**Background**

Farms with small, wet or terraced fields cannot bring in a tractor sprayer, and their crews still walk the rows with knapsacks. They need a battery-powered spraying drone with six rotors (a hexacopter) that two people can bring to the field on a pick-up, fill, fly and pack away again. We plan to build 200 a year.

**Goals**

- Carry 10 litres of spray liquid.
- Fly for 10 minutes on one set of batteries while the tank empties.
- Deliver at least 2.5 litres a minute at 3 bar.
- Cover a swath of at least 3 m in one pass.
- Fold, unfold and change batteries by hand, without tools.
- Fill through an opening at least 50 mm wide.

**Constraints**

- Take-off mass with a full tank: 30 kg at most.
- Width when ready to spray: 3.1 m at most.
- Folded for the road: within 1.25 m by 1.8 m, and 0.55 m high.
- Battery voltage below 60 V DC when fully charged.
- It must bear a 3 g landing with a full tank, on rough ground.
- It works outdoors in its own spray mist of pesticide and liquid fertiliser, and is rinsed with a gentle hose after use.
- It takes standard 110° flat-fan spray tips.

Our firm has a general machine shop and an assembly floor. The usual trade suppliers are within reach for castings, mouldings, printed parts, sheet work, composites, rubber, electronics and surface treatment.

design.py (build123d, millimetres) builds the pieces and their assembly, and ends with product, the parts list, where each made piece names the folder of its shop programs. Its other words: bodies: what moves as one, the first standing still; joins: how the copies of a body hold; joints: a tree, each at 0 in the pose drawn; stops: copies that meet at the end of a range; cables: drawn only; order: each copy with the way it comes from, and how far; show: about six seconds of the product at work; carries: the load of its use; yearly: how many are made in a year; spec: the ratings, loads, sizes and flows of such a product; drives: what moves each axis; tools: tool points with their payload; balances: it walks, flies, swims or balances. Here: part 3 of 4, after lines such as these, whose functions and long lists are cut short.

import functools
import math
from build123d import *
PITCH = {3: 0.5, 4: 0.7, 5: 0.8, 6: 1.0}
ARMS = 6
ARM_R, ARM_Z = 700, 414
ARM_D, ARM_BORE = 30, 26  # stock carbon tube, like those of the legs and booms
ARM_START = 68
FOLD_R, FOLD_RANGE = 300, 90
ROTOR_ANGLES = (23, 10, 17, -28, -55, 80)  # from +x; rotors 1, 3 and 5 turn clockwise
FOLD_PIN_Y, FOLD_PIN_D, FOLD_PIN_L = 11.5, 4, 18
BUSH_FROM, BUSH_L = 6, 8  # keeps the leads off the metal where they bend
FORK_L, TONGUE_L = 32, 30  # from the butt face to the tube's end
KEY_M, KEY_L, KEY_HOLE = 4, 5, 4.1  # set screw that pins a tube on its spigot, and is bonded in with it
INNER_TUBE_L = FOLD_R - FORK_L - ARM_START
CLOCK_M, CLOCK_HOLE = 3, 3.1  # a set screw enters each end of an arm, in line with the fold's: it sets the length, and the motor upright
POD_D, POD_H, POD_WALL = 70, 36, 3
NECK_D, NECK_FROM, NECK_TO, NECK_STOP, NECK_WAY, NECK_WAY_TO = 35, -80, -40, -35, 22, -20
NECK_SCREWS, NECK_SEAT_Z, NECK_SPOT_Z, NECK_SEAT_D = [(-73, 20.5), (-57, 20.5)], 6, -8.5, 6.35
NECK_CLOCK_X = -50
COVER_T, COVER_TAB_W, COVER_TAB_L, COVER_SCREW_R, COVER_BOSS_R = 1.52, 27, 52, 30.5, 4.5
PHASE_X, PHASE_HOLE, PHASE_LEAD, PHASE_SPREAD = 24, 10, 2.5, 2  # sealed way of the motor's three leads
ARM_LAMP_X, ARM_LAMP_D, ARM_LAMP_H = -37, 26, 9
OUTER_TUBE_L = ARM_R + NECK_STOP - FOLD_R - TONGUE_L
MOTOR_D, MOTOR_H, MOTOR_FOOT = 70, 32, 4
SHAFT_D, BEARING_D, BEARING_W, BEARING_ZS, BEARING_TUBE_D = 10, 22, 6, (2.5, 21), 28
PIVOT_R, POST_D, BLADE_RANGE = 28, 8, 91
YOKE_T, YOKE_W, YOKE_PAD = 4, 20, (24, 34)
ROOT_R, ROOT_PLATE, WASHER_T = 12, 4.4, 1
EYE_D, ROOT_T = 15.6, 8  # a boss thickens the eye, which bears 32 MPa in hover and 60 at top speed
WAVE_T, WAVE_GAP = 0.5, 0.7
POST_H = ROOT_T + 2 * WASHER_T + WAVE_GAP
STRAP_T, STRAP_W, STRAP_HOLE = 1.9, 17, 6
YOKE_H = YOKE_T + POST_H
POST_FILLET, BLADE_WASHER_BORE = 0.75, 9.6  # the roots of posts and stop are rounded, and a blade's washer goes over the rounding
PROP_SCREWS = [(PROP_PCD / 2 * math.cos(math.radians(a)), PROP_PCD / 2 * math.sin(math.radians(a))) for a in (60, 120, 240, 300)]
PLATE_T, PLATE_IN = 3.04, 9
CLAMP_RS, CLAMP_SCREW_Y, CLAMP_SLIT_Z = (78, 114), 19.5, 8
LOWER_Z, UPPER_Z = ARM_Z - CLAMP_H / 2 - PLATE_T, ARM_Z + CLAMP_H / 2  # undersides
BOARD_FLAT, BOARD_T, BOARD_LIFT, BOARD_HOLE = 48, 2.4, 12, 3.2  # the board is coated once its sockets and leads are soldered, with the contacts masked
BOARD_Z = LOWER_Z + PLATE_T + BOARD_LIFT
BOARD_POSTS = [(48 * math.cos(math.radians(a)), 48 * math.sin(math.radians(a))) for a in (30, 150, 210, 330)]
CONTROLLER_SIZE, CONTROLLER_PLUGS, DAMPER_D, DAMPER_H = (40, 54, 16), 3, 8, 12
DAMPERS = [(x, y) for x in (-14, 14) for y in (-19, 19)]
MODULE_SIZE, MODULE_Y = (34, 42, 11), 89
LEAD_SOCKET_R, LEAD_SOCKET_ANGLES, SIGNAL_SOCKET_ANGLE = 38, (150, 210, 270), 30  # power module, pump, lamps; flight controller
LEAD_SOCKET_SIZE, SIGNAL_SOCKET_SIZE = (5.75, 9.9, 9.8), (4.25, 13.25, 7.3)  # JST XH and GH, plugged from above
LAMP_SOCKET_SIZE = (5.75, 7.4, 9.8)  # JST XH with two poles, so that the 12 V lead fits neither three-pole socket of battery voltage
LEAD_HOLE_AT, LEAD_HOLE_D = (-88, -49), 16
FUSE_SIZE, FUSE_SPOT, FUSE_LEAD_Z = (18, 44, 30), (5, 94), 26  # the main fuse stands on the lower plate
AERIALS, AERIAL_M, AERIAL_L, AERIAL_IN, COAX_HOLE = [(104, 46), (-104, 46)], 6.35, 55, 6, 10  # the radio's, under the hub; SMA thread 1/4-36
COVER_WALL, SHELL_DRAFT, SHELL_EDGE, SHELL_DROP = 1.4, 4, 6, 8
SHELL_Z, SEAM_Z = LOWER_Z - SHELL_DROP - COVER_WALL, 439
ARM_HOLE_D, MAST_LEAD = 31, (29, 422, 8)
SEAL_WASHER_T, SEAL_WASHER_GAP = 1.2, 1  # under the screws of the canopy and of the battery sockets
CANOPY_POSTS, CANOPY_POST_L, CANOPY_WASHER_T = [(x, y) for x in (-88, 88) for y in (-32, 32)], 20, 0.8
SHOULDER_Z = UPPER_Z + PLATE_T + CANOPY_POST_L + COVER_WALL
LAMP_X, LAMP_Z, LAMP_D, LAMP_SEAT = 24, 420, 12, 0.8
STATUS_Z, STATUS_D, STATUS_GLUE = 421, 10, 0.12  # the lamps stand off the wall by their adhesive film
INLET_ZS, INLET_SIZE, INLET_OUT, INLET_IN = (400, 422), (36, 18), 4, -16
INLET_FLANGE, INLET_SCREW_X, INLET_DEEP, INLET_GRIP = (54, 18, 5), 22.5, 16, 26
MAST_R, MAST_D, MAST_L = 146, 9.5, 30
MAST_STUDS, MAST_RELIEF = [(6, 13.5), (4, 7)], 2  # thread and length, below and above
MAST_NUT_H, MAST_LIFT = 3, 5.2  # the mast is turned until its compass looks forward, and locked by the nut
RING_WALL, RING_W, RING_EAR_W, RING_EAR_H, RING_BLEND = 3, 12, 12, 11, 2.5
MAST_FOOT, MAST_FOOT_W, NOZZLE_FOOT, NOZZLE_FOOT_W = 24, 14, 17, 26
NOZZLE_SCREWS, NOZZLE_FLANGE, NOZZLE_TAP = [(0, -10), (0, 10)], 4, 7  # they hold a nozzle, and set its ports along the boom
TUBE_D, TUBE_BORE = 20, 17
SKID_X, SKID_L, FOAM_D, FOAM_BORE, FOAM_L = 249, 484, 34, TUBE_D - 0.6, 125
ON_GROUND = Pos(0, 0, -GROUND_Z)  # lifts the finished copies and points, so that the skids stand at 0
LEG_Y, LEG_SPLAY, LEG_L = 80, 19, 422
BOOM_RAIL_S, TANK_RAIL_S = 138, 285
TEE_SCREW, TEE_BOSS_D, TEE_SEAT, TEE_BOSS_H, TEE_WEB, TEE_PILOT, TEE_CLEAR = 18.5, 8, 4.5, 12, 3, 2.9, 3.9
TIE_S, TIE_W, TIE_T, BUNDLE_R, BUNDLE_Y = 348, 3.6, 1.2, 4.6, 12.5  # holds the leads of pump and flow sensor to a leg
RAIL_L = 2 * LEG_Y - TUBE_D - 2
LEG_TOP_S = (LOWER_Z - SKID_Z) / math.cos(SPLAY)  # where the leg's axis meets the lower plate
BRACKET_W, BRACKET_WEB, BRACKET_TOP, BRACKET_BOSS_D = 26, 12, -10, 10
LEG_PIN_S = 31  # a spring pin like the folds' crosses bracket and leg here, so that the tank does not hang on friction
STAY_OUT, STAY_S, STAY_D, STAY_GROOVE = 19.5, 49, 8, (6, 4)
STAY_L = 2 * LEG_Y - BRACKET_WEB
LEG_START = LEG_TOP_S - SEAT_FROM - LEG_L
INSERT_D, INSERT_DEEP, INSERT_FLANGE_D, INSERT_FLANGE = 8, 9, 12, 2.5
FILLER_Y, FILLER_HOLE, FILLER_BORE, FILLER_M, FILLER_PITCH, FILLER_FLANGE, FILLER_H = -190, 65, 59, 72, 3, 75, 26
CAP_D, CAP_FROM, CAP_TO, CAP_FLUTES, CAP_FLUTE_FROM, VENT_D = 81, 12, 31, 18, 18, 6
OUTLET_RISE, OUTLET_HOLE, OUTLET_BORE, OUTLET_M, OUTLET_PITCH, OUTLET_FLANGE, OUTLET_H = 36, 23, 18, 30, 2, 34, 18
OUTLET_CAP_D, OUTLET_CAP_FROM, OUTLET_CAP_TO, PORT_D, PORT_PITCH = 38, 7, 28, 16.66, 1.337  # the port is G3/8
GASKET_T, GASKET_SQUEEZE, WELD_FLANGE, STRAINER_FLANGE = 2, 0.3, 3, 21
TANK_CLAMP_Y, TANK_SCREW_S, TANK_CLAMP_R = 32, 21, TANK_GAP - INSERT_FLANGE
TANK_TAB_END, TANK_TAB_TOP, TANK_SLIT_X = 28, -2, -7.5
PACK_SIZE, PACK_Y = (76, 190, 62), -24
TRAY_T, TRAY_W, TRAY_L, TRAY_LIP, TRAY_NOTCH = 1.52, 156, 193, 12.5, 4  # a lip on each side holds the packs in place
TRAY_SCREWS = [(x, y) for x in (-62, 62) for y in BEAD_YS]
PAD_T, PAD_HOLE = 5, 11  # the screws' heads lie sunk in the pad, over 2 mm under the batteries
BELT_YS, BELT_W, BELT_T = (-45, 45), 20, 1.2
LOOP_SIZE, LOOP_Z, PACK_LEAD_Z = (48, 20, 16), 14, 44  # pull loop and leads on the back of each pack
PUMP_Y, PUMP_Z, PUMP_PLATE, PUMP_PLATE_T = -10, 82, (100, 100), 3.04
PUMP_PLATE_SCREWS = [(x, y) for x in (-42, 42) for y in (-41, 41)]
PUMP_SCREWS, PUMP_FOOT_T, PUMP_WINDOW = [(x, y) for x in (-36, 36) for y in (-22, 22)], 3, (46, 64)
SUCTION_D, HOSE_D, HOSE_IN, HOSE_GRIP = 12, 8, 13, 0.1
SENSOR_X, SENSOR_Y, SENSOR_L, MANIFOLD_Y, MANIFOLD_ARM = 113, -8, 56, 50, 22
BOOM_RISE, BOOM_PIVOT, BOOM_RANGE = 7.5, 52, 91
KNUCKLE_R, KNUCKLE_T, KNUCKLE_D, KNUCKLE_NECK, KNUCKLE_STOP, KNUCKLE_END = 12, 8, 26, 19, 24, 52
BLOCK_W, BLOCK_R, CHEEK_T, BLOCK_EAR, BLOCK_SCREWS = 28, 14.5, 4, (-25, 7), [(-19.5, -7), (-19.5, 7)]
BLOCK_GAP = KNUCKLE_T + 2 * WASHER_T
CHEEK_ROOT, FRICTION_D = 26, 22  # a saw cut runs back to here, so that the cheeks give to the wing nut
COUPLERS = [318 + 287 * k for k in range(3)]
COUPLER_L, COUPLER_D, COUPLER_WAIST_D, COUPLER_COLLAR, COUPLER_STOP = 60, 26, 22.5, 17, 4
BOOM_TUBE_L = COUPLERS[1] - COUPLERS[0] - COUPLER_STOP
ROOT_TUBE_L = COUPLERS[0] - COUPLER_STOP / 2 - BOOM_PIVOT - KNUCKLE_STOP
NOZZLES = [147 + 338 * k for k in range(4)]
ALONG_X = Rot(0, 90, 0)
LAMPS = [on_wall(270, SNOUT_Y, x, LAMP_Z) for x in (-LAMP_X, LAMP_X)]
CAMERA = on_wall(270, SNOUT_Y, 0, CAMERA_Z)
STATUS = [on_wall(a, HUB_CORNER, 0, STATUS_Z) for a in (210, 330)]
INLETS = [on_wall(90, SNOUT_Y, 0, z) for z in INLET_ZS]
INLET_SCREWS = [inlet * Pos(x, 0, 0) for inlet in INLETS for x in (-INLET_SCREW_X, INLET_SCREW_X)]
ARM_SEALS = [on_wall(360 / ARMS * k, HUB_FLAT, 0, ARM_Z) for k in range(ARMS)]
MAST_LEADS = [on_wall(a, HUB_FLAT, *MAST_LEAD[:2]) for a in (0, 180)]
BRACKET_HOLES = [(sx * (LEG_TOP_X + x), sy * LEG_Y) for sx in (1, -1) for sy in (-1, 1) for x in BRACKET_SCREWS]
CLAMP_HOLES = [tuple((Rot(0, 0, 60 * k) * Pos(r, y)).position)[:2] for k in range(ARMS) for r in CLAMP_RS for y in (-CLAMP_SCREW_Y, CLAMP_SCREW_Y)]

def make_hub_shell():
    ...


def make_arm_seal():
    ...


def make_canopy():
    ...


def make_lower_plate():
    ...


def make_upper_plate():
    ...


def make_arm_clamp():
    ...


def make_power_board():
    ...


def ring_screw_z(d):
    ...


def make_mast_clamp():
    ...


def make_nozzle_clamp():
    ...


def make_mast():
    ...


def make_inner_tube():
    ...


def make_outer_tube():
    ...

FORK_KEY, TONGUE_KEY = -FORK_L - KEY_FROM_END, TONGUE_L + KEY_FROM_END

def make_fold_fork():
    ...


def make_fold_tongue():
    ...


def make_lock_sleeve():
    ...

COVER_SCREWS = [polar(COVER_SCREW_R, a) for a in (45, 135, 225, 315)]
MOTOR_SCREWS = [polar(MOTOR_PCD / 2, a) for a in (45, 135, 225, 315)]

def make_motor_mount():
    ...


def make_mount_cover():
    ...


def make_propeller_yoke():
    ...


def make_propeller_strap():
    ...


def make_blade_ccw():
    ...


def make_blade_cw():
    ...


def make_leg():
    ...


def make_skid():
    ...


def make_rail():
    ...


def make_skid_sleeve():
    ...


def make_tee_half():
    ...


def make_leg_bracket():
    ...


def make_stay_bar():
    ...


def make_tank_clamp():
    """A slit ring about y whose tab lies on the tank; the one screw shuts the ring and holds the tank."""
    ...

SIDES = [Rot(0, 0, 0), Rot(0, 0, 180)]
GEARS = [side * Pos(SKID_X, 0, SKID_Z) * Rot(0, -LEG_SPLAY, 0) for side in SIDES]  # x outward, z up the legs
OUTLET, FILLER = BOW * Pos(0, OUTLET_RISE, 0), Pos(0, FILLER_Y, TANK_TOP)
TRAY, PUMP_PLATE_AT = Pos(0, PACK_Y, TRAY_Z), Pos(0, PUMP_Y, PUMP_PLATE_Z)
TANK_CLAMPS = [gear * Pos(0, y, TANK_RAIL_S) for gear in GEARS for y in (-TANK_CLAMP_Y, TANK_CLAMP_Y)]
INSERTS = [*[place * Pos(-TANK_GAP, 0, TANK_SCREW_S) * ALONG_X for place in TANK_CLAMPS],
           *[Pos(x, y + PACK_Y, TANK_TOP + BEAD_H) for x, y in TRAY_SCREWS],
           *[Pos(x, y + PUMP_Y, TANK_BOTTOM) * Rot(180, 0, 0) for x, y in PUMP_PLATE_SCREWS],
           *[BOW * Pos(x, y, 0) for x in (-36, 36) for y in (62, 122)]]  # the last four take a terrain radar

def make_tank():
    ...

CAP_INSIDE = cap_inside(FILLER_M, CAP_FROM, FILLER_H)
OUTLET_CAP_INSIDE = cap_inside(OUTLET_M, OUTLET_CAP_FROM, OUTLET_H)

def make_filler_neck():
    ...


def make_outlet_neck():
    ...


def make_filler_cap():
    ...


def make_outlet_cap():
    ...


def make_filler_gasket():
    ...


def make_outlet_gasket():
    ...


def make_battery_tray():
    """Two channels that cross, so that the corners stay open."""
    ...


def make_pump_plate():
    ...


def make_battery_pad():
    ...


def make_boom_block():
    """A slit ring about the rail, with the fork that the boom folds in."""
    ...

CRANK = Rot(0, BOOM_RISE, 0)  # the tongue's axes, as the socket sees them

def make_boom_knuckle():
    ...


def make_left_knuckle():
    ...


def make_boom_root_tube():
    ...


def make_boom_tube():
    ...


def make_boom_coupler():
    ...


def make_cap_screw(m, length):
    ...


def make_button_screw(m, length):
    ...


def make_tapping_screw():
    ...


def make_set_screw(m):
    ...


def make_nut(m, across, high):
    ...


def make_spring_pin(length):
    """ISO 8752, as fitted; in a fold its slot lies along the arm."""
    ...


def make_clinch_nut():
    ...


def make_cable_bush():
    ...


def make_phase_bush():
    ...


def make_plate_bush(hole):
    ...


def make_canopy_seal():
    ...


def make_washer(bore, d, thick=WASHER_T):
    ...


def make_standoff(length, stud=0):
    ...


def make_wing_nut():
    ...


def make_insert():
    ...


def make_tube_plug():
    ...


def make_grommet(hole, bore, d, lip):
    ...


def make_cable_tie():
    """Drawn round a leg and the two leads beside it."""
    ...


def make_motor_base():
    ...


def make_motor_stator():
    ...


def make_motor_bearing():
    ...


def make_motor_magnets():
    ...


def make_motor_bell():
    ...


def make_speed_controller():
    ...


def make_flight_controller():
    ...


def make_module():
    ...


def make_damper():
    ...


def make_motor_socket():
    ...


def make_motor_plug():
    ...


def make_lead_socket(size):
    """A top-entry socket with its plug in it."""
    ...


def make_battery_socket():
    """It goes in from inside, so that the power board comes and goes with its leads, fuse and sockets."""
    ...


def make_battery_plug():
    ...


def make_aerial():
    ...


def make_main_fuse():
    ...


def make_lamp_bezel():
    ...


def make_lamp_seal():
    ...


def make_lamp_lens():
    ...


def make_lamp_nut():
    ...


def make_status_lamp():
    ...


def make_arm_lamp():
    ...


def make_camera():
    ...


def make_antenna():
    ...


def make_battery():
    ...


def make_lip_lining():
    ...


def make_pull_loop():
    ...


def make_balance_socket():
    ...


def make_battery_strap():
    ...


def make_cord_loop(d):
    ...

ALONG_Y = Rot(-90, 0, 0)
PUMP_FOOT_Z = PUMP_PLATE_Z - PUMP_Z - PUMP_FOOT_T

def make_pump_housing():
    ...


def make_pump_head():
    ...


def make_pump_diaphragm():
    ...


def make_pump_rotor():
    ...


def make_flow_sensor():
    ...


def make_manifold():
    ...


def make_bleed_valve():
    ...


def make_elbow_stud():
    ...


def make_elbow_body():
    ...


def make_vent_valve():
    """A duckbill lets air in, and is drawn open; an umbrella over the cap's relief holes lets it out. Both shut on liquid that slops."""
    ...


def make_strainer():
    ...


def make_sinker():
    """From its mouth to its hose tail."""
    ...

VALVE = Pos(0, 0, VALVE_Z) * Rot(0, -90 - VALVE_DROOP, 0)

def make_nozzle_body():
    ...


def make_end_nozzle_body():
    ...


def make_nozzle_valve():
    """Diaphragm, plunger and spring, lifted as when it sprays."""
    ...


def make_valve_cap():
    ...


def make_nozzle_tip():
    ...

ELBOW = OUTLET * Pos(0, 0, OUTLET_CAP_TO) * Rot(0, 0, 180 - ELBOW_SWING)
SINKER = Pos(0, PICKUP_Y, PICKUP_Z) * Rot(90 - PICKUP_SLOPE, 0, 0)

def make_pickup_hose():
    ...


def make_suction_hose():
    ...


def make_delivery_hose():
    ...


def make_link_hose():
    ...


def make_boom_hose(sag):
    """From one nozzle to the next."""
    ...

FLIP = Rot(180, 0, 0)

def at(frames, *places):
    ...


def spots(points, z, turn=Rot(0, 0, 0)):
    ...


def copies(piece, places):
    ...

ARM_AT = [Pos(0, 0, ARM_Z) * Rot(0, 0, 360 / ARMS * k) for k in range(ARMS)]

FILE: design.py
FOLD_AT, POD_AT = at(ARM_AT, Pos(FOLD_R, 0, 0)), at(ARM_AT, Pos(ARM_R, 0, 0))
MOTOR_AT = at(POD_AT, Pos(0, 0, POD_H / 2))
ROTOR_AT = [Pos(motor.position) * Rot(0, 0, angle) for motor, angle in zip(MOTOR_AT, ROTOR_ANGLES)]
YOKE_AT = at(ROTOR_AT, Pos(0, 0, MOTOR_H))
POST_AT = at(YOKE_AT, *[Rot(0, 0, a) * Pos(PIVOT_R, 0, YOKE_T) for a in (0, 180)])
BLADE_AT = at(POST_AT, Pos(0, 0, WASHER_T + ROOT_T / 2))
SOCKET_AT = [Rot(0, 0, 360 / ARMS * k) * Pos(BOARD_FLAT, 0, BOARD_Z + BOARD_T) for k in range(ARMS)]
LEAD_SOCKET_AT = [Rot(0, 0, a) * Pos(LEAD_SOCKET_R, 0, BOARD_Z + BOARD_T) for a in (*LEAD_SOCKET_ANGLES, SIGNAL_SOCKET_ANGLE)]
CONTROLLER_Z, DECK_Z = BOARD_Z + BOARD_T + DAMPER_H, UPPER_Z + PLATE_T
MAST_CLAMP_AT = at(ARM_AT[::3], Pos(MAST_R, 0, 0))

LEG_AT = at(GEARS, Pos(0, -LEG_Y, 0), Pos(0, LEG_Y, 0))
TEE_AT = [place for gear in GEARS for y in (-LEG_Y, LEG_Y) for place in (
    gear * Location(Plane((0, y, 0), x_dir=(0, 1, 0), z_dir=(1, 0, 0))),
    *[gear * Location(Plane((0, y, s), x_dir=(0, 0, y), z_dir=(1, 0, 0))) for s in (BOOM_RAIL_S, TANK_RAIL_S)])]
TEE_HALF_AT = at(TEE_AT, Rot(0, 0, 0), Rot(0, 180, 0))
BRACKET_AT = at(LEG_AT, Pos(0, 0, LEG_TOP_S))
STAY_X, _, STAY_Z = (BRACKET_AT[0] * Pos(STAY_OUT, 0, -STAY_S)).position
STAY_BAR_AT = at(SIDES, Pos(STAY_X, 0, STAY_Z) * ALONG_Y)
SKID_END_AT = at(GEARS, *[Rot(a, 0, 0) * Pos(0, 0, SKID_L / 2) for a in (90, -90)])
PUMP_AT = Pos(0, PUMP_Y, PUMP_Z)
PACK_AT = [TRAY * Pos(s * (PACK_SIZE[0] + 1) / 2, 0, TRAY_T + PAD_T) for s in (1, -1)]

BLOCK_AT = at(GEARS, Pos(0, 0, BOOM_RAIL_S) * Rot(0, LEG_SPLAY, 0))
PIVOT_AT = at(BLOCK_AT, Pos(BOOM_PIVOT, 0, 0))
KNUCKLE_AT = at(PIVOT_AT, CRANK.inverse())
BOOM_AT = at(KNUCKLE_AT, Pos(-BOOM_PIVOT, 0, 0))
NOZZLE_CLAMP_AT = at(BOOM_AT, *[Pos(x, 0, 0) * FLIP for x in NOZZLES])
NOZZLE_AT = [boom * Pos(x, 0, 0) * Rot(0, 0, turn) for boom, turns in zip(BOOM_AT, ((0, 0, 0, 0), (180, 180, 0, 0))) for x, turn in zip(NOZZLES, turns)]
BOOM_END = COUPLERS[-1] + COUPLER_STOP / 2 + BOOM_TUBE_L

PLACES = {
    "Lower plate": [Pos(0, 0, LOWER_Z)],
    "Upper plate": [Pos(0, 0, UPPER_Z)],
    "Arm clamp": at(ARM_AT, *[Pos(r, 0, 0) for r in CLAMP_RS]),
    "Lower clamp screw": spots(CLAMP_HOLES, LOWER_Z, FLIP),
    "Upper clamp screw": spots(CLAMP_HOLES[::2], DECK_Z),
    "Clamp pinch screw": spots(CLAMP_HOLES[1::2], DECK_Z),
    "Hub shell": [Location()],
    "Shell standoff": spots(BOARD_POSTS, LOWER_Z - SHELL_DROP),
    "Shell screw": spots(BOARD_POSTS, SHELL_Z, FLIP),
    "Grommet": spots([LEAD_HOLE_AT], SHELL_Z, FLIP),
    "Antenna grommet": MAST_LEADS,
    "Lead bush": spots([LEAD_HOLE_AT], LOWER_Z + PLATE_T), "Coax bush": spots(AERIALS, LOWER_Z + PLATE_T),
    "Aerial": spots(AERIALS, SHELL_Z), "Aerial nut": spots(AERIALS, SHELL_Z + COVER_WALL),
    "Arm seal": ARM_SEALS, "Canopy seal": [Location()],
    "Canopy": [Location()],
    "Canopy standoff": spots(CANOPY_POSTS, DECK_Z),
    "Standoff screw": spots(CANOPY_POSTS, UPPER_Z, FLIP),
    "Sealing washer": INLET_SCREWS + spots(CANOPY_POSTS, SHOULDER_Z),
    "Canopy washer": spots(CANOPY_POSTS, SHOULDER_Z + SEAL_WASHER_GAP),
    "Canopy screw": spots(CANOPY_POSTS, SHOULDER_Z + SEAL_WASHER_GAP + CANOPY_WASHER_T),
    "Lamp bezel": LAMPS, "Lamp seal": LAMPS, "Lamp lens": LAMPS, "Lamp nut": at(LAMPS, Rot(0, 0, 30)), "Camera": [CAMERA], "Status lamp": at(STATUS, Pos(0, 0, STATUS_GLUE)),
    "Battery socket": INLETS, "Socket screw": at(INLET_SCREWS, Pos(0, 0, SEAL_WASHER_GAP)), "Battery plug": at(INLETS, Pos(0, 0, INLET_OUT)),
    "Main fuse": spots([FUSE_SPOT], LOWER_Z + PLATE_T),
    "Power board": [Pos(0, 0, BOARD_Z)],
    "Board standoff": spots(BOARD_POSTS, LOWER_Z + PLATE_T),
    "Board screw": spots(BOARD_POSTS, BOARD_Z + BOARD_T),
    "Motor socket": SOCKET_AT, "Motor plug": SOCKET_AT, "Lead socket": LEAD_SOCKET_AT[:2], "Lamp socket": LEAD_SOCKET_AT[2:3], "Signal socket": LEAD_SOCKET_AT[3:],
    "Damper": spots(DAMPERS, BOARD_Z + BOARD_T),
    "Flight controller": [Pos(0, 0, CONTROLLER_Z)],
    "Power module": [Pos(0, MODULE_Y, DECK_Z)],
    "Receiver": [Pos(0, -MODULE_Y, DECK_Z)],
    "Mast clamp": MAST_CLAMP_AT,
    "Mast clamp screw": at(MAST_CLAMP_AT, Pos(0, -RING_EAR_W / 2, ring_screw_z(ARM_D)) * Rot(90, 0, 0)),
    "Mast nut": at(MAST_CLAMP_AT, Pos(0, 0, MAST_FOOT)),
    "Mast": at(MAST_CLAMP_AT, Pos(0, 0, MAST_FOOT + MAST_LIFT)),
    "Antenna": at(MAST_CLAMP_AT, Pos(0, 0, MAST_FOOT + MAST_LIFT + MAST_L)),

    "Inner tube": at(ARM_AT, Pos(ARM_START, 0, 0)),
    "Root set screw": at(ARM_AT, Pos(CLAMP_RS[0], 0, ARM_BORE / 2 + KEY_L)),
    "Fold fork": FOLD_AT, "Fold tongue": FOLD_AT, "Lock sleeve": FOLD_AT,

    "Fold pin": at(FOLD_AT, Pos(0, FOLD_PIN_Y, -FOLD_PIN_L / 2)),
    "Cable bush": at(FOLD_AT, *[Rot(0, a, 0) * Pos(0, 0, BUSH_FROM) for a in (-90, 90)]),
    "Inner tube screw": at(FOLD_AT, Pos(FORK_KEY, 0, ARM_D / 2 - 0.3)),
    "Outer tube screw": at(FOLD_AT, Pos(TONGUE_KEY, 0, ARM_D / 2 - 0.3)),
    "Outer tube": at(FOLD_AT, Pos(TONGUE_L, 0, 0)),
    "Motor mount": POD_AT,
    "Phase bush": at(MOTOR_AT, Pos(PHASE_X, 0, -POD_WALL)),
    "Mount pinch screw": at(POD_AT, *spots(NECK_SCREWS, NECK_SEAT_Z)),
    "Mount set screw": at(POD_AT, Pos(NECK_CLOCK_X, 0, NECK_D / 2)),
    "Mount cover": at(POD_AT, Pos(0, 0, -POD_H / 2 - COVER_T)),
    "Cover screw": at(POD_AT, *spots(COVER_SCREWS, -POD_H / 2 - COVER_T, FLIP)),
    "Speed controller": at(POD_AT, Pos(0, 0, -POD_H / 2)),
    "Arm lamp": at(POD_AT, Pos(ARM_LAMP_X, 0, -POD_H / 2 - COVER_T) * FLIP),
    "Motor base": MOTOR_AT, "Motor stator": MOTOR_AT, "Motor magnets": ROTOR_AT, "Motor bell": ROTOR_AT,
    "Motor bearing": at(MOTOR_AT, *[Pos(0, 0, z) for z in BEARING_ZS]),
    "Motor screw": at(MOTOR_AT, *spots(MOTOR_SCREWS, -POD_WALL, FLIP)),
    "Propeller yoke": YOKE_AT,
    "Yoke screw": at(YOKE_AT, *spots(PROP_SCREWS, YOKE_T)),
    "Propeller strap": at(YOKE_AT, Pos(0, 0, YOKE_H)),
    "Blade washer": at(POST_AT, Pos(0, 0, 0), Pos(0, 0, WASHER_T + ROOT_T)),
    "Wave washer": at(POST_AT, Pos(0, 0, POST_H - WAVE_GAP)),
    "Blade screw": at(POST_AT, Pos(0, 0, POST_H + STRAP_T)),
    "Blade CW": [place for k, place in enumerate(BLADE_AT) if k % 4 < 2],
    "Blade CCW": [place for k, place in enumerate(BLADE_AT) if k % 4 >= 2],

    "Leg": at(LEG_AT, Pos(0, 0, LEG_START) * Rot(0, -90, 0)),
    "Skid": at(GEARS, Pos(0, -SKID_L / 2, 0) * Rot(0, 90, 90)),
    "Rail": at(GEARS, *[Pos(0, -RAIL_L / 2, s) * Rot(0, 0, 90) for s in (BOOM_RAIL_S, TANK_RAIL_S)]),
    "Skid sleeve": at(SKID_END_AT, ALONG_X),
    "Skid plug": SKID_END_AT,
    "Tee half": TEE_HALF_AT,
    "Tee screw": at(TEE_HALF_AT, Pos(TEE_SCREW, TEE_SCREW, TEE_SEAT)),
    "Cable tie": [LEG_AT[3] * Pos(0, 0, TIE_S)],
    "Leg bracket": BRACKET_AT,
    "Leg pin": [bracket * Pos(0, 0, -LEG_PIN_S) * turn * Pos(0, 0, -BRACKET_W / 2) for bracket, turn in zip(BRACKET_AT, 2 * [Rot(90, 0, 0), ALONG_Y])],  # driven in from outside
    "Bracket screw": spots(BRACKET_HOLES, LOWER_Z + PLATE_T),
    "Stay bar": STAY_BAR_AT,
    "Stay screw": at(STAY_BAR_AT, *[turn * Pos(0, 0, STAY_L / 2 + BRACKET_WEB) for turn in (FLIP, Rot(0, 0, 0))]),
    "Upper cord loop": STAY_BAR_AT,
    "Tank clamp": TANK_CLAMPS,
    "Tank screw": at(TANK_CLAMPS, Pos(TANK_TAB_TOP, 0, TANK_SCREW_S) * ALONG_X),
    "Bleed valve": [GEARS[0] * Pos(0, 0, TANK_RAIL_S)],

    "Tank": [Location()],
    "Tank insert": INSERTS,
    "Filler neck": [FILLER], "Filler cap": [FILLER], "Vent valve": [FILLER], "Filler gasket": [FILLER * Pos(0, 0, FILLER_H - GASKET_SQUEEZE)],
    "Outlet neck": [OUTLET], "Outlet cap": [OUTLET], "Outlet gasket": [OUTLET * Pos(0, 0, OUTLET_H - GASKET_SQUEEZE)], "Strainer": [OUTLET],
    "Pick-up hose": [Location()], "Sinker": [SINKER],
    "Elbow stud": [ELBOW], "Elbow body": [ELBOW],
    "Battery tray": [TRAY],
    "Tray screw": at([TRAY], *spots(TRAY_SCREWS, TRAY_T)),
    "Battery pad": [TRAY * Pos(0, 0, TRAY_T)], "Lip lining": [TRAY],
    "Battery": PACK_AT,
    "Balance socket": [pack * Pos(s * 16, -PACK_SIZE[1] / 2, 44) * Rot(90, 0, 0) for pack, s in zip(PACK_AT, (1, -1))],
    "Pull loop": at(PACK_AT, Pos(0, PACK_SIZE[1] / 2, LOOP_Z)),
    "Battery strap": [TRAY * Pos(0, y, 0) for y in BELT_YS],
    "Pump plate": [PUMP_PLATE_AT],
    "Clinch nut": at([PUMP_PLATE_AT], *spots(PUMP_SCREWS, PUMP_PLATE_T)),
    "Pump plate screw": at([PUMP_PLATE_AT], *spots(PUMP_PLATE_SCREWS, 0, FLIP)),
    "Pump housing": [PUMP_AT], "Pump head": [PUMP_AT], "Pump diaphragm": [PUMP_AT], "Pump rotor": [PUMP_AT],
    "Pump screw": at([PUMP_AT], *spots(PUMP_SCREWS, PUMP_FOOT_Z, FLIP)),
    "Flow sensor": [Pos(SENSOR_X, SENSOR_Y, PUMP_Z)],
    "Manifold": [Pos(SENSOR_X, MANIFOLD_Y, PUMP_Z)],
    "Suction hose": [Location()], "Delivery hose": [Location()], "Link hose": [Location()],

    "Boom block": BLOCK_AT,
    "Block screw": at(BLOCK_AT, *spots(BLOCK_SCREWS, BLOCK_EAR[1])),
    "Boom bolt": at(PIVOT_AT, Pos(0, 0, -BLOCK_GAP / 2 - CHEEK_T) * FLIP),
    "Wing nut": at(PIVOT_AT, Pos(0, 0, BLOCK_GAP / 2 + CHEEK_T)),
    "Friction washer": at(PIVOT_AT, Pos(0, 0, -BLOCK_GAP / 2), Pos(0, 0, KNUCKLE_T / 2)),
    "Boom knuckle": KNUCKLE_AT[:1], "Left knuckle": KNUCKLE_AT[1:],  # both booms fold to the rear
    "Boom root tube": at(KNUCKLE_AT, Pos(KNUCKLE_STOP, 0, 0)),
    "Boom coupler": at(BOOM_AT, *[Pos(x, 0, 0) for x in COUPLERS]),
    "Boom tube": at(BOOM_AT, *[Pos(x + COUPLER_STOP / 2, 0, 0) for x in COUPLERS]),
    "Boom plug": at(BOOM_AT, Pos(BOOM_END, 0, 0) * ALONG_X),
    "Lower cord loop": at(BOOM_AT, Pos(COUPLERS[0], 0, 0) * ALONG_X),
    "Nozzle clamp": NOZZLE_CLAMP_AT,
    "Nozzle clamp screw": at(NOZZLE_CLAMP_AT, Pos(0, -RING_EAR_W / 2, ring_screw_z(TUBE_D)) * Rot(90, 0, 0)),
    "Nozzle body": NOZZLE_AT[:3] + NOZZLE_AT[4:7], "End nozzle body": NOZZLE_AT[3::4],
    "Nozzle screw": at(NOZZLE_AT, *spots(NOZZLE_SCREWS, -NOZZLE_FOOT - NOZZLE_FLANGE, FLIP)),
    "Nozzle valve": at(NOZZLE_AT, VALVE), "Valve cap": at(NOZZLE_AT, VALVE), "Nozzle tip": NOZZLE_AT,
    "Boom hose": [BOOM_AT[b] * Pos(NOZZLES[k], 0, 0) for b, k in ((0, 0), (1, 0), (1, 2))],
    "Slack hose": [BOOM_AT[b] * Pos(NOZZLES[k], 0, 0) for b, k in ((0, 1), (0, 2), (1, 1))],
}

if __name__ == "__main__":
    assembly = Compound(children=[
        *copies(make_lower_plate(), PLACES["Lower plate"]),  # Lower plate
        *copies(make_upper_plate(), PLACES["Upper plate"]),  # Upper plate
        *copies(make_arm_clamp(), PLACES["Arm clamp"]),  # Arm clamp
        *copies(make_button_screw(3, 10), PLACES["Lower clamp screw"]),  # Lower clamp screw
        *copies(make_button_screw(3, 10), PLACES["Upper clamp screw"]),  # Upper clamp screw
        *copies(make_button_screw(3, 20), PLACES["Clamp pinch screw"]),  # Clamp pinch screw
        *copies(make_hub_shell(), PLACES["Hub shell"]),  # Hub shell
        *copies(make_standoff(SHELL_DROP), PLACES["Shell standoff"]),  # Shell standoff
        *copies(make_button_screw(3, 5), PLACES["Shell screw"]),  # Shell screw
        *copies(make_grommet(LEAD_HOLE_D, 12, 21, 2), PLACES["Grommet"]),  # Grommet
        *copies(make_grommet(MAST_LEAD[2], 5, 12, 1.8), PLACES["Antenna grommet"]),  # Antenna grommet
        *copies(make_plate_bush(LEAD_HOLE_D), PLACES["Lead bush"]),  # Lead bush
        *copies(make_plate_bush(COAX_HOLE), PLACES["Coax bush"]),  # Coax bush
        *copies(make_aerial(), PLACES["Aerial"]),  # Aerial
        *copies(make_nut(AERIAL_M, 8, 2), PLACES["Aerial nut"]),  # Aerial nut
        *copies(make_arm_seal(), PLACES["Arm seal"]),  # Arm seal
        *copies(make_canopy_seal(), PLACES["Canopy seal"]),  # Canopy seal
        *copies(make_canopy(), PLACES["Canopy"]),  # Canopy
        *copies(make_standoff(CANOPY_POST_L), PLACES["Canopy standoff"]),  # Canopy standoff
        *copies(make_button_screw(3, 8), PLACES["Standoff screw"]),  # Standoff screw
        *copies(make_washer(3.2, 9, CANOPY_WASHER_T), PLACES["Canopy washer"]),  # Canopy washer
        *copies(make_button_screw(3, 8), PLACES["Canopy screw"]),  # Canopy screw
        *copies(make_lamp_bezel(), PLACES["Lamp bezel"]),  # Lamp bezel
        *copies(make_lamp_seal(), PLACES["Lamp seal"]),  # Lamp seal
        *copies(make_lamp_lens(), PLACES["Lamp lens"]),  # Lamp lens
        *copies(make_lamp_nut(), PLACES["Lamp nut"]),  # Lamp nut
        *copies(make_camera(), PLACES["Camera"]),  # Camera
        *copies(make_status_lamp(), PLACES["Status lamp"]),  # Status lamp
        *copies(make_battery_socket(), PLACES["Battery socket"]),  # Battery socket
        *copies(make_washer(3.1, 7, SEAL_WASHER_T), PLACES["Sealing washer"]),  # Sealing washer
        *copies(make_button_screw(3, 8), PLACES["Socket screw"]),  # Socket screw
        *copies(make_battery_plug(), PLACES["Battery plug"]),  # Battery plug
        *copies(make_main_fuse(), PLACES["Main fuse"]),  # Main fuse
        *copies(make_power_board(), PLACES["Power board"]),  # Power board
        *copies(make_standoff(BOARD_LIFT, stud=6), PLACES["Board standoff"]),  # Board standoff
        *copies(make_button_screw(3, 6), PLACES["Board screw"]),  # Board screw
        *copies(make_motor_socket(), PLACES["Motor socket"]),  # Motor socket
        *copies(make_motor_plug(), PLACES["Motor plug"]),  # Motor plug
        *copies(make_lead_socket(LEAD_SOCKET_SIZE), PLACES["Lead socket"]),  # Lead socket
        *copies(make_lead_socket(LAMP_SOCKET_SIZE), PLACES["Lamp socket"]),  # Lamp socket
        *copies(make_lead_socket(SIGNAL_SOCKET_SIZE), PLACES["Signal socket"]),  # Signal socket
        *copies(make_damper(), PLACES["Damper"]),  # Damper
        *copies(make_flight_controller(), PLACES["Flight controller"]),  # Flight controller
        *copies(make_module(), PLACES["Power module"]),  # Power module
        *copies(make_module(), PLACES["Receiver"]),  # Receiver
        *copies(make_mast_clamp(), PLACES["Mast clamp"]),  # Mast clamp
        *copies(make_cap_screw(3, 12), PLACES["Mast clamp screw"]),  # Mast clamp screw
        *copies(make_mast(), PLACES["Mast"]),  # Mast
        *copies(make_nut(MAST_STUDS[0][0], 10, MAST_NUT_H), PLACES["Mast nut"]),  # Mast nut
        *copies(make_antenna(), PLACES["Antenna"]),  # Antenna
        *copies(make_inner_tube(), PLACES["Inner tube"]),  # Inner tube
        *copies(make_set_screw(CLOCK_M), PLACES["Root set screw"]),  # Root set screw
        *copies(make_fold_fork(), PLACES["Fold fork"]),  # Fold fork
        *copies(make_fold_tongue(), PLACES["Fold tongue"]),  # Fold tongue
        *copies(make_lock_sleeve(), PLACES["Lock sleeve"]),  # Lock sleeve
        *copies(make_spring_pin(FOLD_PIN_L), PLACES["Fold pin"]),  # Fold pin
        *copies(make_cable_bush(), PLACES["Cable bush"]),  # Cable bush
        *copies(make_set_screw(KEY_M), PLACES["Inner tube screw"]),  # Inner tube screw
        *copies(make_set_screw(KEY_M), PLACES["Outer tube screw"]),  # Outer tube screw
        *copies(make_outer_tube(), PLACES["Outer tube"]),  # Outer tube
        *copies(make_motor_mount(), PLACES["Motor mount"]),  # Motor mount
        *copies(make_phase_bush(), PLACES["Phase bush"]),  # Phase bush
        *copies(make_cap_screw(3, 16), PLACES["Mount pinch screw"]),  # Mount pinch screw
        *copies(make_set_screw(CLOCK_M), PLACES["Mount set screw"]),  # Mount set screw
        *copies(make_mount_cover(), PLACES["Mount cover"]),  # Mount cover
        *copies(make_button_screw(3, 8), PLACES["Cover screw"]),  # Cover screw
        *copies(make_speed_controller(), PLACES["Speed controller"]),  # Speed controller
        *copies(make_arm_lamp(), PLACES["Arm lamp"]),  # Arm lamp
        *copies(make_motor_base(), PLACES["Motor base"]),  # Motor base
        *copies(make_motor_stator(), PLACES["Motor stator"]),  # Motor stator
        *copies(make_motor_magnets(), PLACES["Motor magnets"]),  # Motor magnets
        *copies(make_motor_bell(), PLACES["Motor bell"]),  # Motor bell
        *copies(make_motor_bearing(), PLACES["Motor bearing"]),  # Motor bearing
        *copies(make_cap_screw(3, 8), PLACES["Motor screw"]),  # Motor screw
        *copies(make_propeller_yoke(), PLACES["Propeller yoke"]),  # Propeller yoke
        *copies(make_cap_screw(3, 8), PLACES["Yoke screw"]),  # Yoke screw
        *copies(make_propeller_strap(), PLACES["Propeller strap"]),  # Propeller strap
        *copies(make_washer(BLADE_WASHER_BORE, 16), PLACES["Blade washer"]),  # Blade washer
        *copies(make_washer(8.4, 16, WAVE_T), PLACES["Wave washer"]),  # Wave washer
        *copies(make_button_screw(4, 10), PLACES["Blade screw"]),  # Blade screw
        *copies(make_blade_cw(), PLACES["Blade CW"]),  # Blade CW
        *copies(make_blade_ccw(), PLACES["Blade CCW"]),  # Blade CCW
        *copies(make_leg(), PLACES["Leg"]),  # Leg
        *copies(make_skid(), PLACES["Skid"]),  # Skid
        *copies(make_rail(), PLACES["Rail"]),  # Rail
        *copies(make_skid_sleeve(), PLACES["Skid sleeve"]),  # Skid sleeve
        *copies(make_tube_plug(), PLACES["Skid plug"]),  # Skid plug
        *copies(make_tee_half(), PLACES["Tee half"]),  # Tee half
        *copies(make_tapping_screw(), PLACES["Tee screw"]),  # Tee screw
        *copies(make_cable_tie(), PLACES["Cable tie"]),  # Cable tie
        *copies(make_leg_bracket(), PLACES["Leg bracket"]),  # Leg bracket
        *copies(make_spring_pin(BRACKET_W), PLACES["Leg pin"]),  # Leg pin
        *copies(make_button_screw(4, 12), PLACES["Bracket screw"]),  # Bracket screw
        *copies(make_stay_bar(), PLACES["Stay bar"]),  # Stay bar
        *copies(make_cap_screw(4, 20), PLACES["Stay screw"]),  # Stay screw
        *copies(make_cord_loop(STAY_GROOVE[0]), PLACES["Upper cord loop"]),  # Upper cord loop
        *copies(make_tank_clamp(), PLACES["Tank clamp"]),  # Tank clamp
        *copies(make_cap_screw(5, 20), PLACES["Tank screw"]),  # Tank screw
        *copies(make_bleed_valve(), PLACES["Bleed valve"]),  # Bleed valve
        *copies(make_tank(), PLACES["Tank"]),  # Tank
        *copies(make_insert(), PLACES["Tank insert"]),  # Tank insert
        *copies(make_filler_neck(), PLACES["Filler neck"]),  # Filler neck
        *copies(make_filler_cap(), PLACES["Filler cap"]),  # Filler cap
        *copies(make_vent_valve(), PLACES["Vent valve"]),  # Vent valve
        *copies(make_filler_gasket(), PLACES["Filler gasket"]),  # Filler gasket
        *copies(make_outlet_neck(), PLACES["Outlet neck"]),  # Outlet neck
        *copies(make_outlet_cap(), PLACES["Outlet cap"]),  # Outlet cap
        *copies(make_outlet_gasket(), PLACES["Outlet gasket"]),  # Outlet gasket
        *copies(make_strainer(), PLACES["Strainer"]),  # Strainer
        *copies(make_pickup_hose(), PLACES["Pick-up hose"]),  # Pick-up hose
        *copies(make_sinker(), PLACES["Sinker"]),  # Sinker
        *copies(make_elbow_stud(), PLACES["Elbow stud"]),  # Elbow stud
        *copies(make_elbow_body(), PLACES["Elbow body"]),  # Elbow body
        *copies(make_battery_tray(), PLACES["Battery tray"]),  # Battery tray
        *copies(make_button_screw(5, 10), PLACES["Tray screw"]),  # Tray screw
        *copies(make_battery_pad(), PLACES["Battery pad"]),  # Battery pad
        *copies(make_lip_lining(), PLACES["Lip lining"]),  # Lip lining
        *copies(make_battery(), PLACES["Battery"]),  # Battery
        *copies(make_balance_socket(), PLACES["Balance socket"]),  # Balance socket
        *copies(make_pull_loop(), PLACES["Pull loop"]),  # Pull loop
        *copies(make_battery_strap(), PLACES["Battery strap"]),  # Battery strap
        *copies(make_pump_plate(), PLACES["Pump plate"]),  # Pump plate
        *copies(make_clinch_nut(), PLACES["Clinch nut"]),  # Clinch nut
        *copies(make_button_screw(5, 12), PLACES["Pump plate screw"]),  # Pump plate screw
        *copies(make_pump_housing(), PLACES["Pump housing"]),  # Pump housing
        *copies(make_pump_head(), PLACES["Pump head"]),  # Pump head
        *copies(make_pump_diaphragm(), PLACES["Pump diaphragm"]),  # Pump diaphragm
        *copies(make_pump_rotor(), PLACES["Pump rotor"]),  # Pump rotor
        *copies(make_cap_screw(4, 8), PLACES["Pump screw"]),  # Pump screw
        *copies(make_flow_sensor(), PLACES["Flow sensor"]),  # Flow sensor
        *copies(make_manifold(), PLACES["Manifold"]),  # Manifold
        *copies(make_suction_hose(), PLACES["Suction hose"]),  # Suction hose
        *copies(make_delivery_hose(), PLACES["Delivery hose"]),  # Delivery hose
        *copies(make_link_hose(), PLACES["Link hose"]),  # Link hose
        *copies(make_boom_block(), PLACES["Boom block"]),  # Boom block
        *copies(make_cap_screw(4, 12), PLACES["Block screw"]),  # Block screw
        *copies(make_cap_screw(6, 30), PLACES["Boom bolt"]),  # Boom bolt
        *copies(make_wing_nut(), PLACES["Wing nut"]),  # Wing nut
        *copies(make_washer(6.4, FRICTION_D), PLACES["Friction washer"]),  # Friction washer
        *copies(make_boom_knuckle(), PLACES["Boom knuckle"]),  # Boom knuckle
        *copies(make_left_knuckle(), PLACES["Left knuckle"]),  # Left knuckle
        *copies(make_boom_root_tube(), PLACES["Boom root tube"]),  # Boom root tube
        *copies(make_boom_coupler(), PLACES["Boom coupler"]),  # Boom coupler
        *copies(make_boom_tube(), PLACES["Boom tube"]),  # Boom tube
        *copies(make_tube_plug(), PLACES["Boom plug"]),  # Boom plug
        *copies(make_cord_loop(COUPLER_WAIST_D), PLACES["Lower cord loop"]),  # Lower cord loop
        *copies(make_nozzle_clamp(), PLACES["Nozzle clamp"]),  # Nozzle clamp
        *copies(make_cap_screw(3, 12), PLACES["Nozzle clamp screw"]),  # Nozzle clamp screw
        *copies(make_nozzle_body(), PLACES["Nozzle body"]),  # Nozzle body
        *copies(make_end_nozzle_body(), PLACES["End nozzle body"]),  # End nozzle body
        *copies(make_cap_screw(3, 10), PLACES["Nozzle screw"]),  # Nozzle screw
        *copies(make_nozzle_valve(), PLACES["Nozzle valve"]),  # Nozzle valve
        *copies(make_valve_cap(), PLACES["Valve cap"]),  # Valve cap
        *copies(make_nozzle_tip(), PLACES["Nozzle tip"]),  # Nozzle tip
        *copies(make_boom_hose(-3), PLACES["Boom hose"]),  # Boom hose
        *copies(make_boom_hose(24), PLACES["Slack hose"]),  # Slack hose
    ])


# ---------------------------------------------------------------- the product

def made(material, finish, folder=None, **more):
    return {"material": material, "finish": finish, "folder": folder, **more}


def bought(name, material, finish, grams, **more):
    return {"bought": name, "material": material, "finish": finish, "grams": grams, **more}


def carbon_tube(d, bore, length):
    """Stock tube, cut to length; those of arms, legs and skids are drilled at assembly."""
    return bought(f"roll-wrapped carbon-epoxy tube {d} x {bore}, ground to h8, {length:g} long", "carbon fibre epoxy", CARBON, round(1.55e-3 * math.pi / 4 * (d ** 2 - bore ** 2) * length, 1))


def standard(name):
    return {"bought": name + " A2", "material": "stainless steel 304", "finish": "stainless steel"}


def thread(male, d, pitch, start, end):
    """Along z if start and end are numbers, else from point to point."""
    start, end = ([0, 0, p] if isinstance(p, (int, float)) else list(p) for p in (start, end))
    return {"male": male, "d": d, "pitch": pitch, "from": start, "to": end}


ALLOY, BLACK, CARBON, NYLON = "aluminium 6061-T6", "black anodised", "#23272b plastic", "#1b1c1e plastic"
MOTOR = "brushless outrunner motor 6218, 150 KV, 24 slots, 28 magnets, two sealed 6900 bearings, 50.4 V, 40 A peak"
PUMP = "diaphragm pump with brushless motor and driver, 48 V 60 W, 5 l/min, with by-pass relief valve at 4 bar"
NOZZLE = "spray nozzle 110-01 with diaphragm anti-drip valve, push-in 8 mm, two-hole flange"
LAMP = "sealed panel light with a wide red lens, M12 x 1, LED 12 V 0.5 W, IP67"
ELBOW_NAME = "swivelling hose elbow for liquids, G3/8 to push-in 12 mm, FKM seals, 10 bar"
PACK = "lithium polymer battery 6S 22.2 V 16 Ah 15 C, with protection board, thermistor and pull loop"
HOSE_NAME, HOSE_LOOK = "polyurethane hose 8 x 5, 10 bar", "#d9bd45 plastic"
CORD_LOOK = "#d8323c plastic"
AERIAL = "stub aerial 2.4 GHz with SMA bulkhead, seal and nut, IP67"

PIECES = {
    "Lower plate": made(ALLOY, BLACK), "Upper plate": made(ALLOY, BLACK),
    "Arm clamp": made(ALLOY, BLACK),
    "Hub shell": made("ASA", "#1d2024 plastic"), "Canopy": made("ASA", "#46566b plastic"), "Arm seal": made("rubber EPDM", "black rubber"),
    "Power board": made("FR4", "black plastic"),
    "Mast clamp": made(ALLOY, BLACK),
    "Mast": made(ALLOY, BLACK, threads=[thread(True, m, PITCH[m], end + out * MAST_RELIEF, end + out * length) for (m, length), end, out in zip(MAST_STUDS, (0, MAST_L), (-1, 1))]),
    "Fold fork": made(ALLOY, BLACK), "Fold tongue": made(ALLOY, BLACK), "Lock sleeve": made(ALLOY, BLACK),
    "Motor mount": made(ALLOY, BLACK), "Mount cover": made("aluminium 5052-H32", BLACK),
    "Propeller yoke": made("aluminium 7075-T6", BLACK), "Propeller strap": made("aluminium 7075-T6", BLACK),
    "Blade CW": made("PA6-GF30", "#34373b plastic"), "Blade CCW": made("PA6-GF30", "#34373b plastic"),
    "Skid sleeve": made("foam", "#33363a rubber"), "Tee half": made("PA6-GF30", NYLON),
    "Leg bracket": made(ALLOY, "#8c2a26 anodised"), "Stay bar": made(ALLOY, BLACK), "Tank clamp": made(ALLOY, BLACK),
    "Tank": made("HDPE", "#e9d995 plastic"),
    "Filler neck": made("HDPE", "#e9d995 plastic", threads=[thread(True, FILLER_M, FILLER_PITCH, 9, FILLER_H)]),
    "Filler cap": made("PP", "#2a282c plastic", threads=[thread(False, FILLER_M, FILLER_PITCH, CAP_FROM, CAP_INSIDE[1][0])]),
    "Outlet neck": made("HDPE", "#e9d995 plastic", threads=[thread(True, OUTLET_M, OUTLET_PITCH, 7, OUTLET_H)]),
    "Outlet cap": made("PP", "#5a3510 plastic", threads=[thread(False, OUTLET_M, OUTLET_PITCH, OUTLET_CAP_FROM, OUTLET_CAP_INSIDE[1][0]),
                                                         thread(False, PORT_D, PORT_PITCH, OUTLET_CAP_TO, OUTLET_CAP_INSIDE[-1][0])]),
    "Filler gasket": made("rubber FKM", "black rubber"), "Outlet gasket": made("rubber FKM", "black rubber"),
    "Battery tray": made("aluminium 5052-H32", "aluminium"), "Battery pad": made("rubber EPDM", "black rubber"), "Pump plate": made("aluminium 5052-H32", BLACK),
    "Boom block": made(ALLOY, BLACK), "Boom knuckle": made(ALLOY, BLACK), "Left knuckle": made(ALLOY, BLACK), "Boom coupler": made(ALLOY, BLACK),
    "Nozzle clamp": made(ALLOY, BLACK),

    "Inner tube": carbon_tube(ARM_D, ARM_BORE, INNER_TUBE_L), "Outer tube": carbon_tube(ARM_D, ARM_BORE, OUTER_TUBE_L),
    "Leg": carbon_tube(TUBE_D, TUBE_BORE, LEG_L), "Skid": carbon_tube(TUBE_D, TUBE_BORE, SKID_L), "Rail": carbon_tube(TUBE_D, TUBE_BORE, RAIL_L),
    "Boom root tube": carbon_tube(TUBE_D, TUBE_BORE, ROOT_TUBE_L), "Boom tube": carbon_tube(TUBE_D, TUBE_BORE, BOOM_TUBE_L),

    "Motor base": bought(MOTOR, "aluminium 7075", "#3a3a38 anodised", 48, threads=[thread(False, 3, 0.5, (x, y, 0), (x, y, 6)) for x, y in MOTOR_SCREWS]),
    "Motor stator": bought(MOTOR, "copper on silicon steel", "copper", 205),
    "Motor bearing": bought(MOTOR, "bearing steel", "steel", 9),
    "Motor magnets": bought(MOTOR, "neodymium", "nickel", 53),
    "Motor bell": bought(MOTOR, "aluminium and steel", "#2c2d2c anodised", 81, threads=[thread(False, 3, 0.5, (x, y, MOTOR_H), (x, y, MOTOR_H - 4.6)) for x, y in PROP_SCREWS]),
    "Speed controller": bought("potted sensorless speed controller, round, for 70 mm motor pods, 12S 50.4 V 40 A, 60 A peak, with 12 V lamp output", "aluminium and epoxy", "dark grey plastic", 65),
    "Arm lamp": bought("LED position lamp 12 V 0.5 W, green, self-adhesive", "pc", "#20d070 plastic", 3),
    "Flight controller": bought("flight controller for crop sprayers 5 V 3 W, with gyroscopes, accelerometers and barometer, coated board", "aluminium", "#55595e anodised", 60),
    "Power module": bought("power module 12S to 5 V 3 A, with voltage sensing and fuse, coated board", "aluminium", BLACK, 35),
    "Receiver": bought("radio receiver and video link 2.4 GHz, 5 V 2 W, coated board", "abs", "black plastic", 25),
    "Aerial": bought(AERIAL, "tpu over brass", "black plastic", 7, threads=[thread(True, AERIAL_M, 0.706, 0, AERIAL_IN)]),
    "Aerial nut": bought(AERIAL, "brass", "brass", 0.4, threads=[thread(False, AERIAL_M, 0.706, 0, 2)]),
    "Antenna": bought("satellite receiver with compass, 5 V 0.5 W, with brass insert M4", "abs", "#a9a89c plastic", 22, threads=[thread(False, 4, 0.7, 0, MAST_STUDS[1][1] + 0.5)]),
    "Camera": bought("pilot's camera 19 mm, 5 V 0.6 W", "aluminium", "#9a9c98 anodised", 10),
    "Status lamp": bought("LED status lamp 5 V 0.5 W, green, self-adhesive", "pc", "#a4e640 plastic", 4),
    "Lamp bezel": bought(LAMP, "brass, nickel-plated", "#7a1a1c anodised", 11.8, threads=[thread(True, LAMP_D, 1, 0, -22)]),
    "Lamp lens": bought(LAMP, "pc", "#ff2a22 plastic", 0.4), "Lamp seal": bought(LAMP, "rubber EPDM", "black rubber", 0.05),
    "Lamp nut": bought(LAMP, "brass, nickel-plated", "nickel", 1.7, threads=[thread(False, LAMP_D, 1, -COVER_WALL, -COVER_WALL - 2.5)]),
    "Damper": bought("self-adhesive rubber damper 8 x 12", "rubber", "#3c78c8 rubber", 0.6),
    "Motor socket": bought("board socket XT60IPW with signal pin, 60 A", "pa66", "yellow plastic", 5),
    "Motor plug": bought("plug XT60I with signal pin, 60 A", "pa66", "yellow plastic", 4),
    "Lead socket": bought("board socket JST XH 3 poles, top entry, with its plug, 3 A", "pa66", "white plastic", 0.8),
    "Lamp socket": bought("board socket JST XH 2 poles, top entry, with its plug, 3 A", "pa66", "white plastic", 0.6),
    "Signal socket": bought("board socket JST GH 8 poles, top entry, with its plug, 1 A", "pa66", "white plastic", 0.5),
    "Battery socket": bought("sealed two-pole panel socket with shrouded 7 mm pins, 120 A, 280 A peak", "pa66", "black plastic", 24,
                             threads=[thread(False, 3, 0.5, (x, 0, -COVER_WALL), (x, 0, -COVER_WALL - INLET_FLANGE[2])) for x in (-INLET_SCREW_X, INLET_SCREW_X)]),
    "Battery plug": bought("two-pole anti-spark plug with sleeved 7 mm female contacts, 120 A, 280 A peak", "pa66", "black plastic", 26),
    "Battery": bought(PACK, "lithium polymer in shrink film", "#e4dfc8 plastic", 1950),
    "Balance socket": bought(PACK, "rubber", "#55523c rubber", 4),
    "Pull loop": bought(PACK, "nylon webbing", "black fabric", 2, flexible=True),
    "Canopy seal": bought("self-adhesive closed-cell EPDM foam tape 3 x 2", "foam EPDM", "black rubber", 0.8, flexible=True),
    "Lip lining": bought("self-adhesive EPDM rubber tape 9 x 1", "rubber EPDM", "black rubber", 7, flexible=True),
    "Battery strap": bought("hook-and-loop battery strap 20 x 550, with buckle", "nylon webbing", "black fabric", 14, flexible=True),
    "Grommet": bought("rubber grommet for a 16 mm hole, 16 x 12, 1.5 mm panel", "rubber", "black rubber", 1.38, flexible=True),

    "Antenna grommet": bought("rubber grommet for an 8 mm hole, 8 x 5, 1.5 mm panel", "rubber", "black rubber", 0.5, flexible=True),
    "Cable tie": bought("cable tie 3.6 x 140, nylon, 180 N", "pa66", "black plastic", 0.71, flexible=True),
    "Main fuse": bought("terminal fuse 250 A 58 V in a covered holder, self-adhesive", "pa66", "black plastic", 45),

    "Pump housing": bought(PUMP, "aluminium 6061", "#26282a anodised", 215), "Pump head": bought(PUMP, "pp", NYLON, 80),
    "Pump diaphragm": bought(PUMP, "rubber FKM", "black rubber", 8), "Pump rotor": bought(PUMP, "stainless steel 420", "stainless steel", 85),
    "Flow sensor": bought("turbine flow sensor 0.3 to 6 l/min, 5 V, push-in 8 mm", "pom", "#d9a91e plastic", 30),
    "Manifold": bought("push-in manifold 3 x 8 mm and 1 x 6 mm, 10 bar", "pbt", "#d9a91e plastic", 14),
    "Bleed valve": bought("air bleed valve, push-in 6 mm, with clip for 20 mm tube", "pom", NYLON, 12),
    "Elbow stud": bought(ELBOW_NAME, "brass", "nickel", 25.5, threads=[thread(True, PORT_D, PORT_PITCH, 0, -8)]),
    "Elbow body": bought(ELBOW_NAME, "pbt", "black plastic", 14),
    "Strainer": bought("flanged suction strainer 18 mm, 50 mesh, with 9 mm hose tail", "pp", "red plastic", 3),
    "Vent valve": bought("combined duckbill and umbrella valve, snap-in for a 6 mm hole, relief at 0.02 bar, FKM", "rubber FKM", "black rubber", 0.8),
    "Pick-up hose": bought("FKM hose 12 x 9, 60 Shore A", "rubber FKM", "black rubber", 13, tube=SUCTION_D, flexible=True),
    "Sinker": bought("suction hose weight 16 x 50 with 9 mm hose tail, stainless", "stainless steel 316", "stainless steel", 67),
    "Suction hose": bought("polyurethane hose 12 x 8, 98 Shore A, least bend radius 35, 10 bar", "TPU", HOSE_LOOK, 19, tube=SUCTION_D, flexible=True),
    "Delivery hose": bought(HOSE_NAME, "polyurethane", HOSE_LOOK, 4, tube=HOSE_D, flexible=True),
    "Link hose": bought(HOSE_NAME, "polyurethane", HOSE_LOOK, 1.3, tube=HOSE_D, flexible=True),
    "Boom hose": bought(HOSE_NAME, "polyurethane", HOSE_LOOK, 11, tube=HOSE_D, flexible=True),
    "Slack hose": bought(HOSE_NAME, "polyurethane", HOSE_LOOK, 11, tube=HOSE_D, flexible=True),
    "Nozzle body": bought(NOZZLE, "pom", NYLON, 20), "End nozzle body": bought(NOZZLE, "pom", NYLON, 17),
    "Nozzle valve": bought(NOZZLE, "rubber FKM", "black rubber", 1.5), "Valve cap": bought(NOZZLE, "pom", NYLON, 4),
    "Nozzle tip": bought(NOZZLE, "pom", "#0f9a5a plastic", 6),
    "Upper cord loop": bought("braided polyester cord 3 mm", "polyester cord", CORD_LOOK, 0.3, flexible=True),
    "Lower cord loop": bought("braided polyester cord 3 mm", "polyester cord", CORD_LOOK, 0.6, flexible=True),

    "Skid plug": bought("tube end plug or cap, plug for tube dia. 20 x 1-2", "polyethylene", "#6a6c6a plastic", 1.5),
    "Boom plug": bought("tube end plug or cap, plug for tube dia. 20 x 1-2", "polyethylene", "black plastic", 1.5),
    "Tank insert": bought("blind heat-set insert M5 for polyethylene, barbed and knurled, with 12 x 2.5 flange, brass", "brass", "brass", 4.1, threads=[thread(False, 5, 0.8, INSERT_FLANGE, 1 - INSERT_DEEP)]),
    "Canopy washer": bought("large washer ISO7093 M3, 9 x 0.8, A2", "stainless steel 304", "blackened steel", 0.35),
    "Sealing washer": bought("sealing washer M3, 3.1 x 7 x 1.2, EPDM", "rubber EPDM", "black rubber", 0.05),
    "Blade washer": bought("plastic washer 3/8 inch, 9.6 x 16 x 1, thin, nylon", "pa66", "white nylon", 0.15),
    "Friction washer": bought("friction washer 6.4 x 22 x 1, resin-bonded fibre", "bakelite", "#3a2c20 plastic", 0.5),
    "Wing nut": bought("self-locking wing nut M6 with nylon insert, span 33, stainless steel", "stainless steel 304", "#a02428 paint", 10, threads=[thread(False, 6, 1, 0, 10)]),
    "Shell standoff": bought("hexagon standoff M3 x 8, female-female, 5.5 across flats, brass", "brass", "brass", 1.41, threads=[thread(False, 3, 0.5, 0, 4), thread(False, 3, 0.5, 8, 4)]),
    "Canopy standoff": bought("hexagon standoff M3 x 20, female-female, 5.5 across flats, brass", "brass", "brass", 3.52, threads=[thread(False, 3, 0.5, 0, 10), thread(False, 3, 0.5, 20, 10)]),
    "Board standoff": bought("male-female hexagon standoff M3 x 12 + 6, 5.5 across flats, brass", "brass", "brass", 2.67, threads=[thread(True, 3, 0.5, -0.75, -6), thread(False, 3, 0.5, 12, 6)]),
    "Fold pin": bought("slotted spring pin ISO 8752 4 x 18, heavy duty, stainless", "stainless spring steel 301", "stainless steel", 1.05),
    "Leg pin": bought("slotted spring pin ISO 8752 4 x 26, heavy duty, stainless", "stainless spring steel 301", "stainless steel", 1.53),
    "Clinch nut": {"bought": "CLINCH M4", "material": "stainless steel 304"},
    "Cable bush": bought("nylon cable bush 14 x 12 x 8", "pa66", "black plastic", 0.4),
    "Phase bush": bought("flanged silicone seal for a 10 mm hole and three 2.5 mm leads", "silicone", "black rubber", 0.3),
    "Lead bush": bought("flanged nylon cable bush 16 x 14 x 4", "pa66", "black plastic", 0.25), "Coax bush": bought("flanged nylon cable bush 10 x 8 x 4", "pa66", "black plastic", 0.15),
    "Root set screw": standard("ISO4026 M3x5"), "Mount set screw": standard("ISO4026 M3x5"), "Mast nut": standard("ISO4035 M6x1"), "Wave washer": standard("DIN137 M8"),
    "Socket screw": standard("ISO7380 M3x8"), "Nozzle screw": standard("ISO4762 M3x10"),
    "Lower clamp screw": standard("ISO7380 M3x10"), "Upper clamp screw": standard("ISO7380 M3x10"), "Clamp pinch screw": standard("ISO7380 M3x20"),
    "Shell screw": standard("ISO7380 M3x5"), "Standoff screw": standard("ISO7380 M3x8"), "Canopy screw": standard("ISO7380 M3x8"), "Board screw": standard("ISO7380 M3x6"),
    "Mast clamp screw": standard("ISO4762 M3x12"), "Inner tube screw": standard("ISO4026 M4x5"), "Outer tube screw": standard("ISO4026 M4x5"),
    "Mount pinch screw": standard("ISO4762 M3x16"), "Cover screw": standard("ISO7380 M3x8"), "Motor screw": standard("ISO4762 M3x8"),
    "Yoke screw": standard("ISO4762 M3x8"), "Blade screw": standard("ISO7380 M4x10"), "Tee screw": standard("TAPPING 3.5x16"),
    "Bracket screw": standard("ISO7380 M4x12"), "Stay screw": standard("ISO4762 M4x20"), "Tank screw": standard("ISO4762 M5x20"),
    "Tray screw": standard("ISO7380 M5x10"), "Pump plate screw": standard("ISO7380 M5x12"), "Pump screw": standard("ISO4762 M4x8"),
    "Block screw": standard("ISO4762 M4x12"), "Boom bolt": standard("ISO4762 M6x30"), "Nozzle clamp screw": standard("ISO4762 M3x12"),
}
for name, piece in PIECES.items():
    if "folder" in piece:
        piece["folder"] = name.lower().replace(" ", "_")


def each(*names):
    return [f"{name}-{k + 1}" for name in names for k in range(len(PLACES[name]))]


def share(k, among, *names):
    """The copies that belong to the k-th of so many arms, sides or blades."""
    return [copy for name in names for n in [len(PLACES[name]) // among] for copy in each(name)[k * n:(k + 1) * n]]


def place_of(copy):
    name, _, number = copy.rpartition("-")
    return PLACES[name][int(number) - 1]


def point(place, *local):
    return [round(v, 3) for v in (ON_GROUND * place * Pos(*local)).position]


def way(place, *local):
    return [round(v, 6) for v in ((place * Pos(*local)).position - place.position).normalized()]


def blade(k, j):
    return f"Blade {('CW', 'CCW')[k % 2]}-{k // 2 * 2 + j + 1}"


SIDE_NAMES, KNUCKLES = ("right boom", "left boom"), each("Boom knuckle", "Left knuckle")
BOOM_HOSES = (["Boom hose-1", "Slack hose-1", "Slack hose-2"], ["Boom hose-2", "Slack hose-3", "Boom hose-3"])


def nozzle_bodies(s):
    return share(s, 2, "Nozzle body", "End nozzle body")


BODIES = {"frame": ["Lower plate-1"], "pump rotor": ["Pump rotor-1"], "cap": ["Filler cap-1", "Filler gasket-1", "Vent valve-1"]}
JOINS, JOINTS, STOPS, DRIVES = [], [], [], []
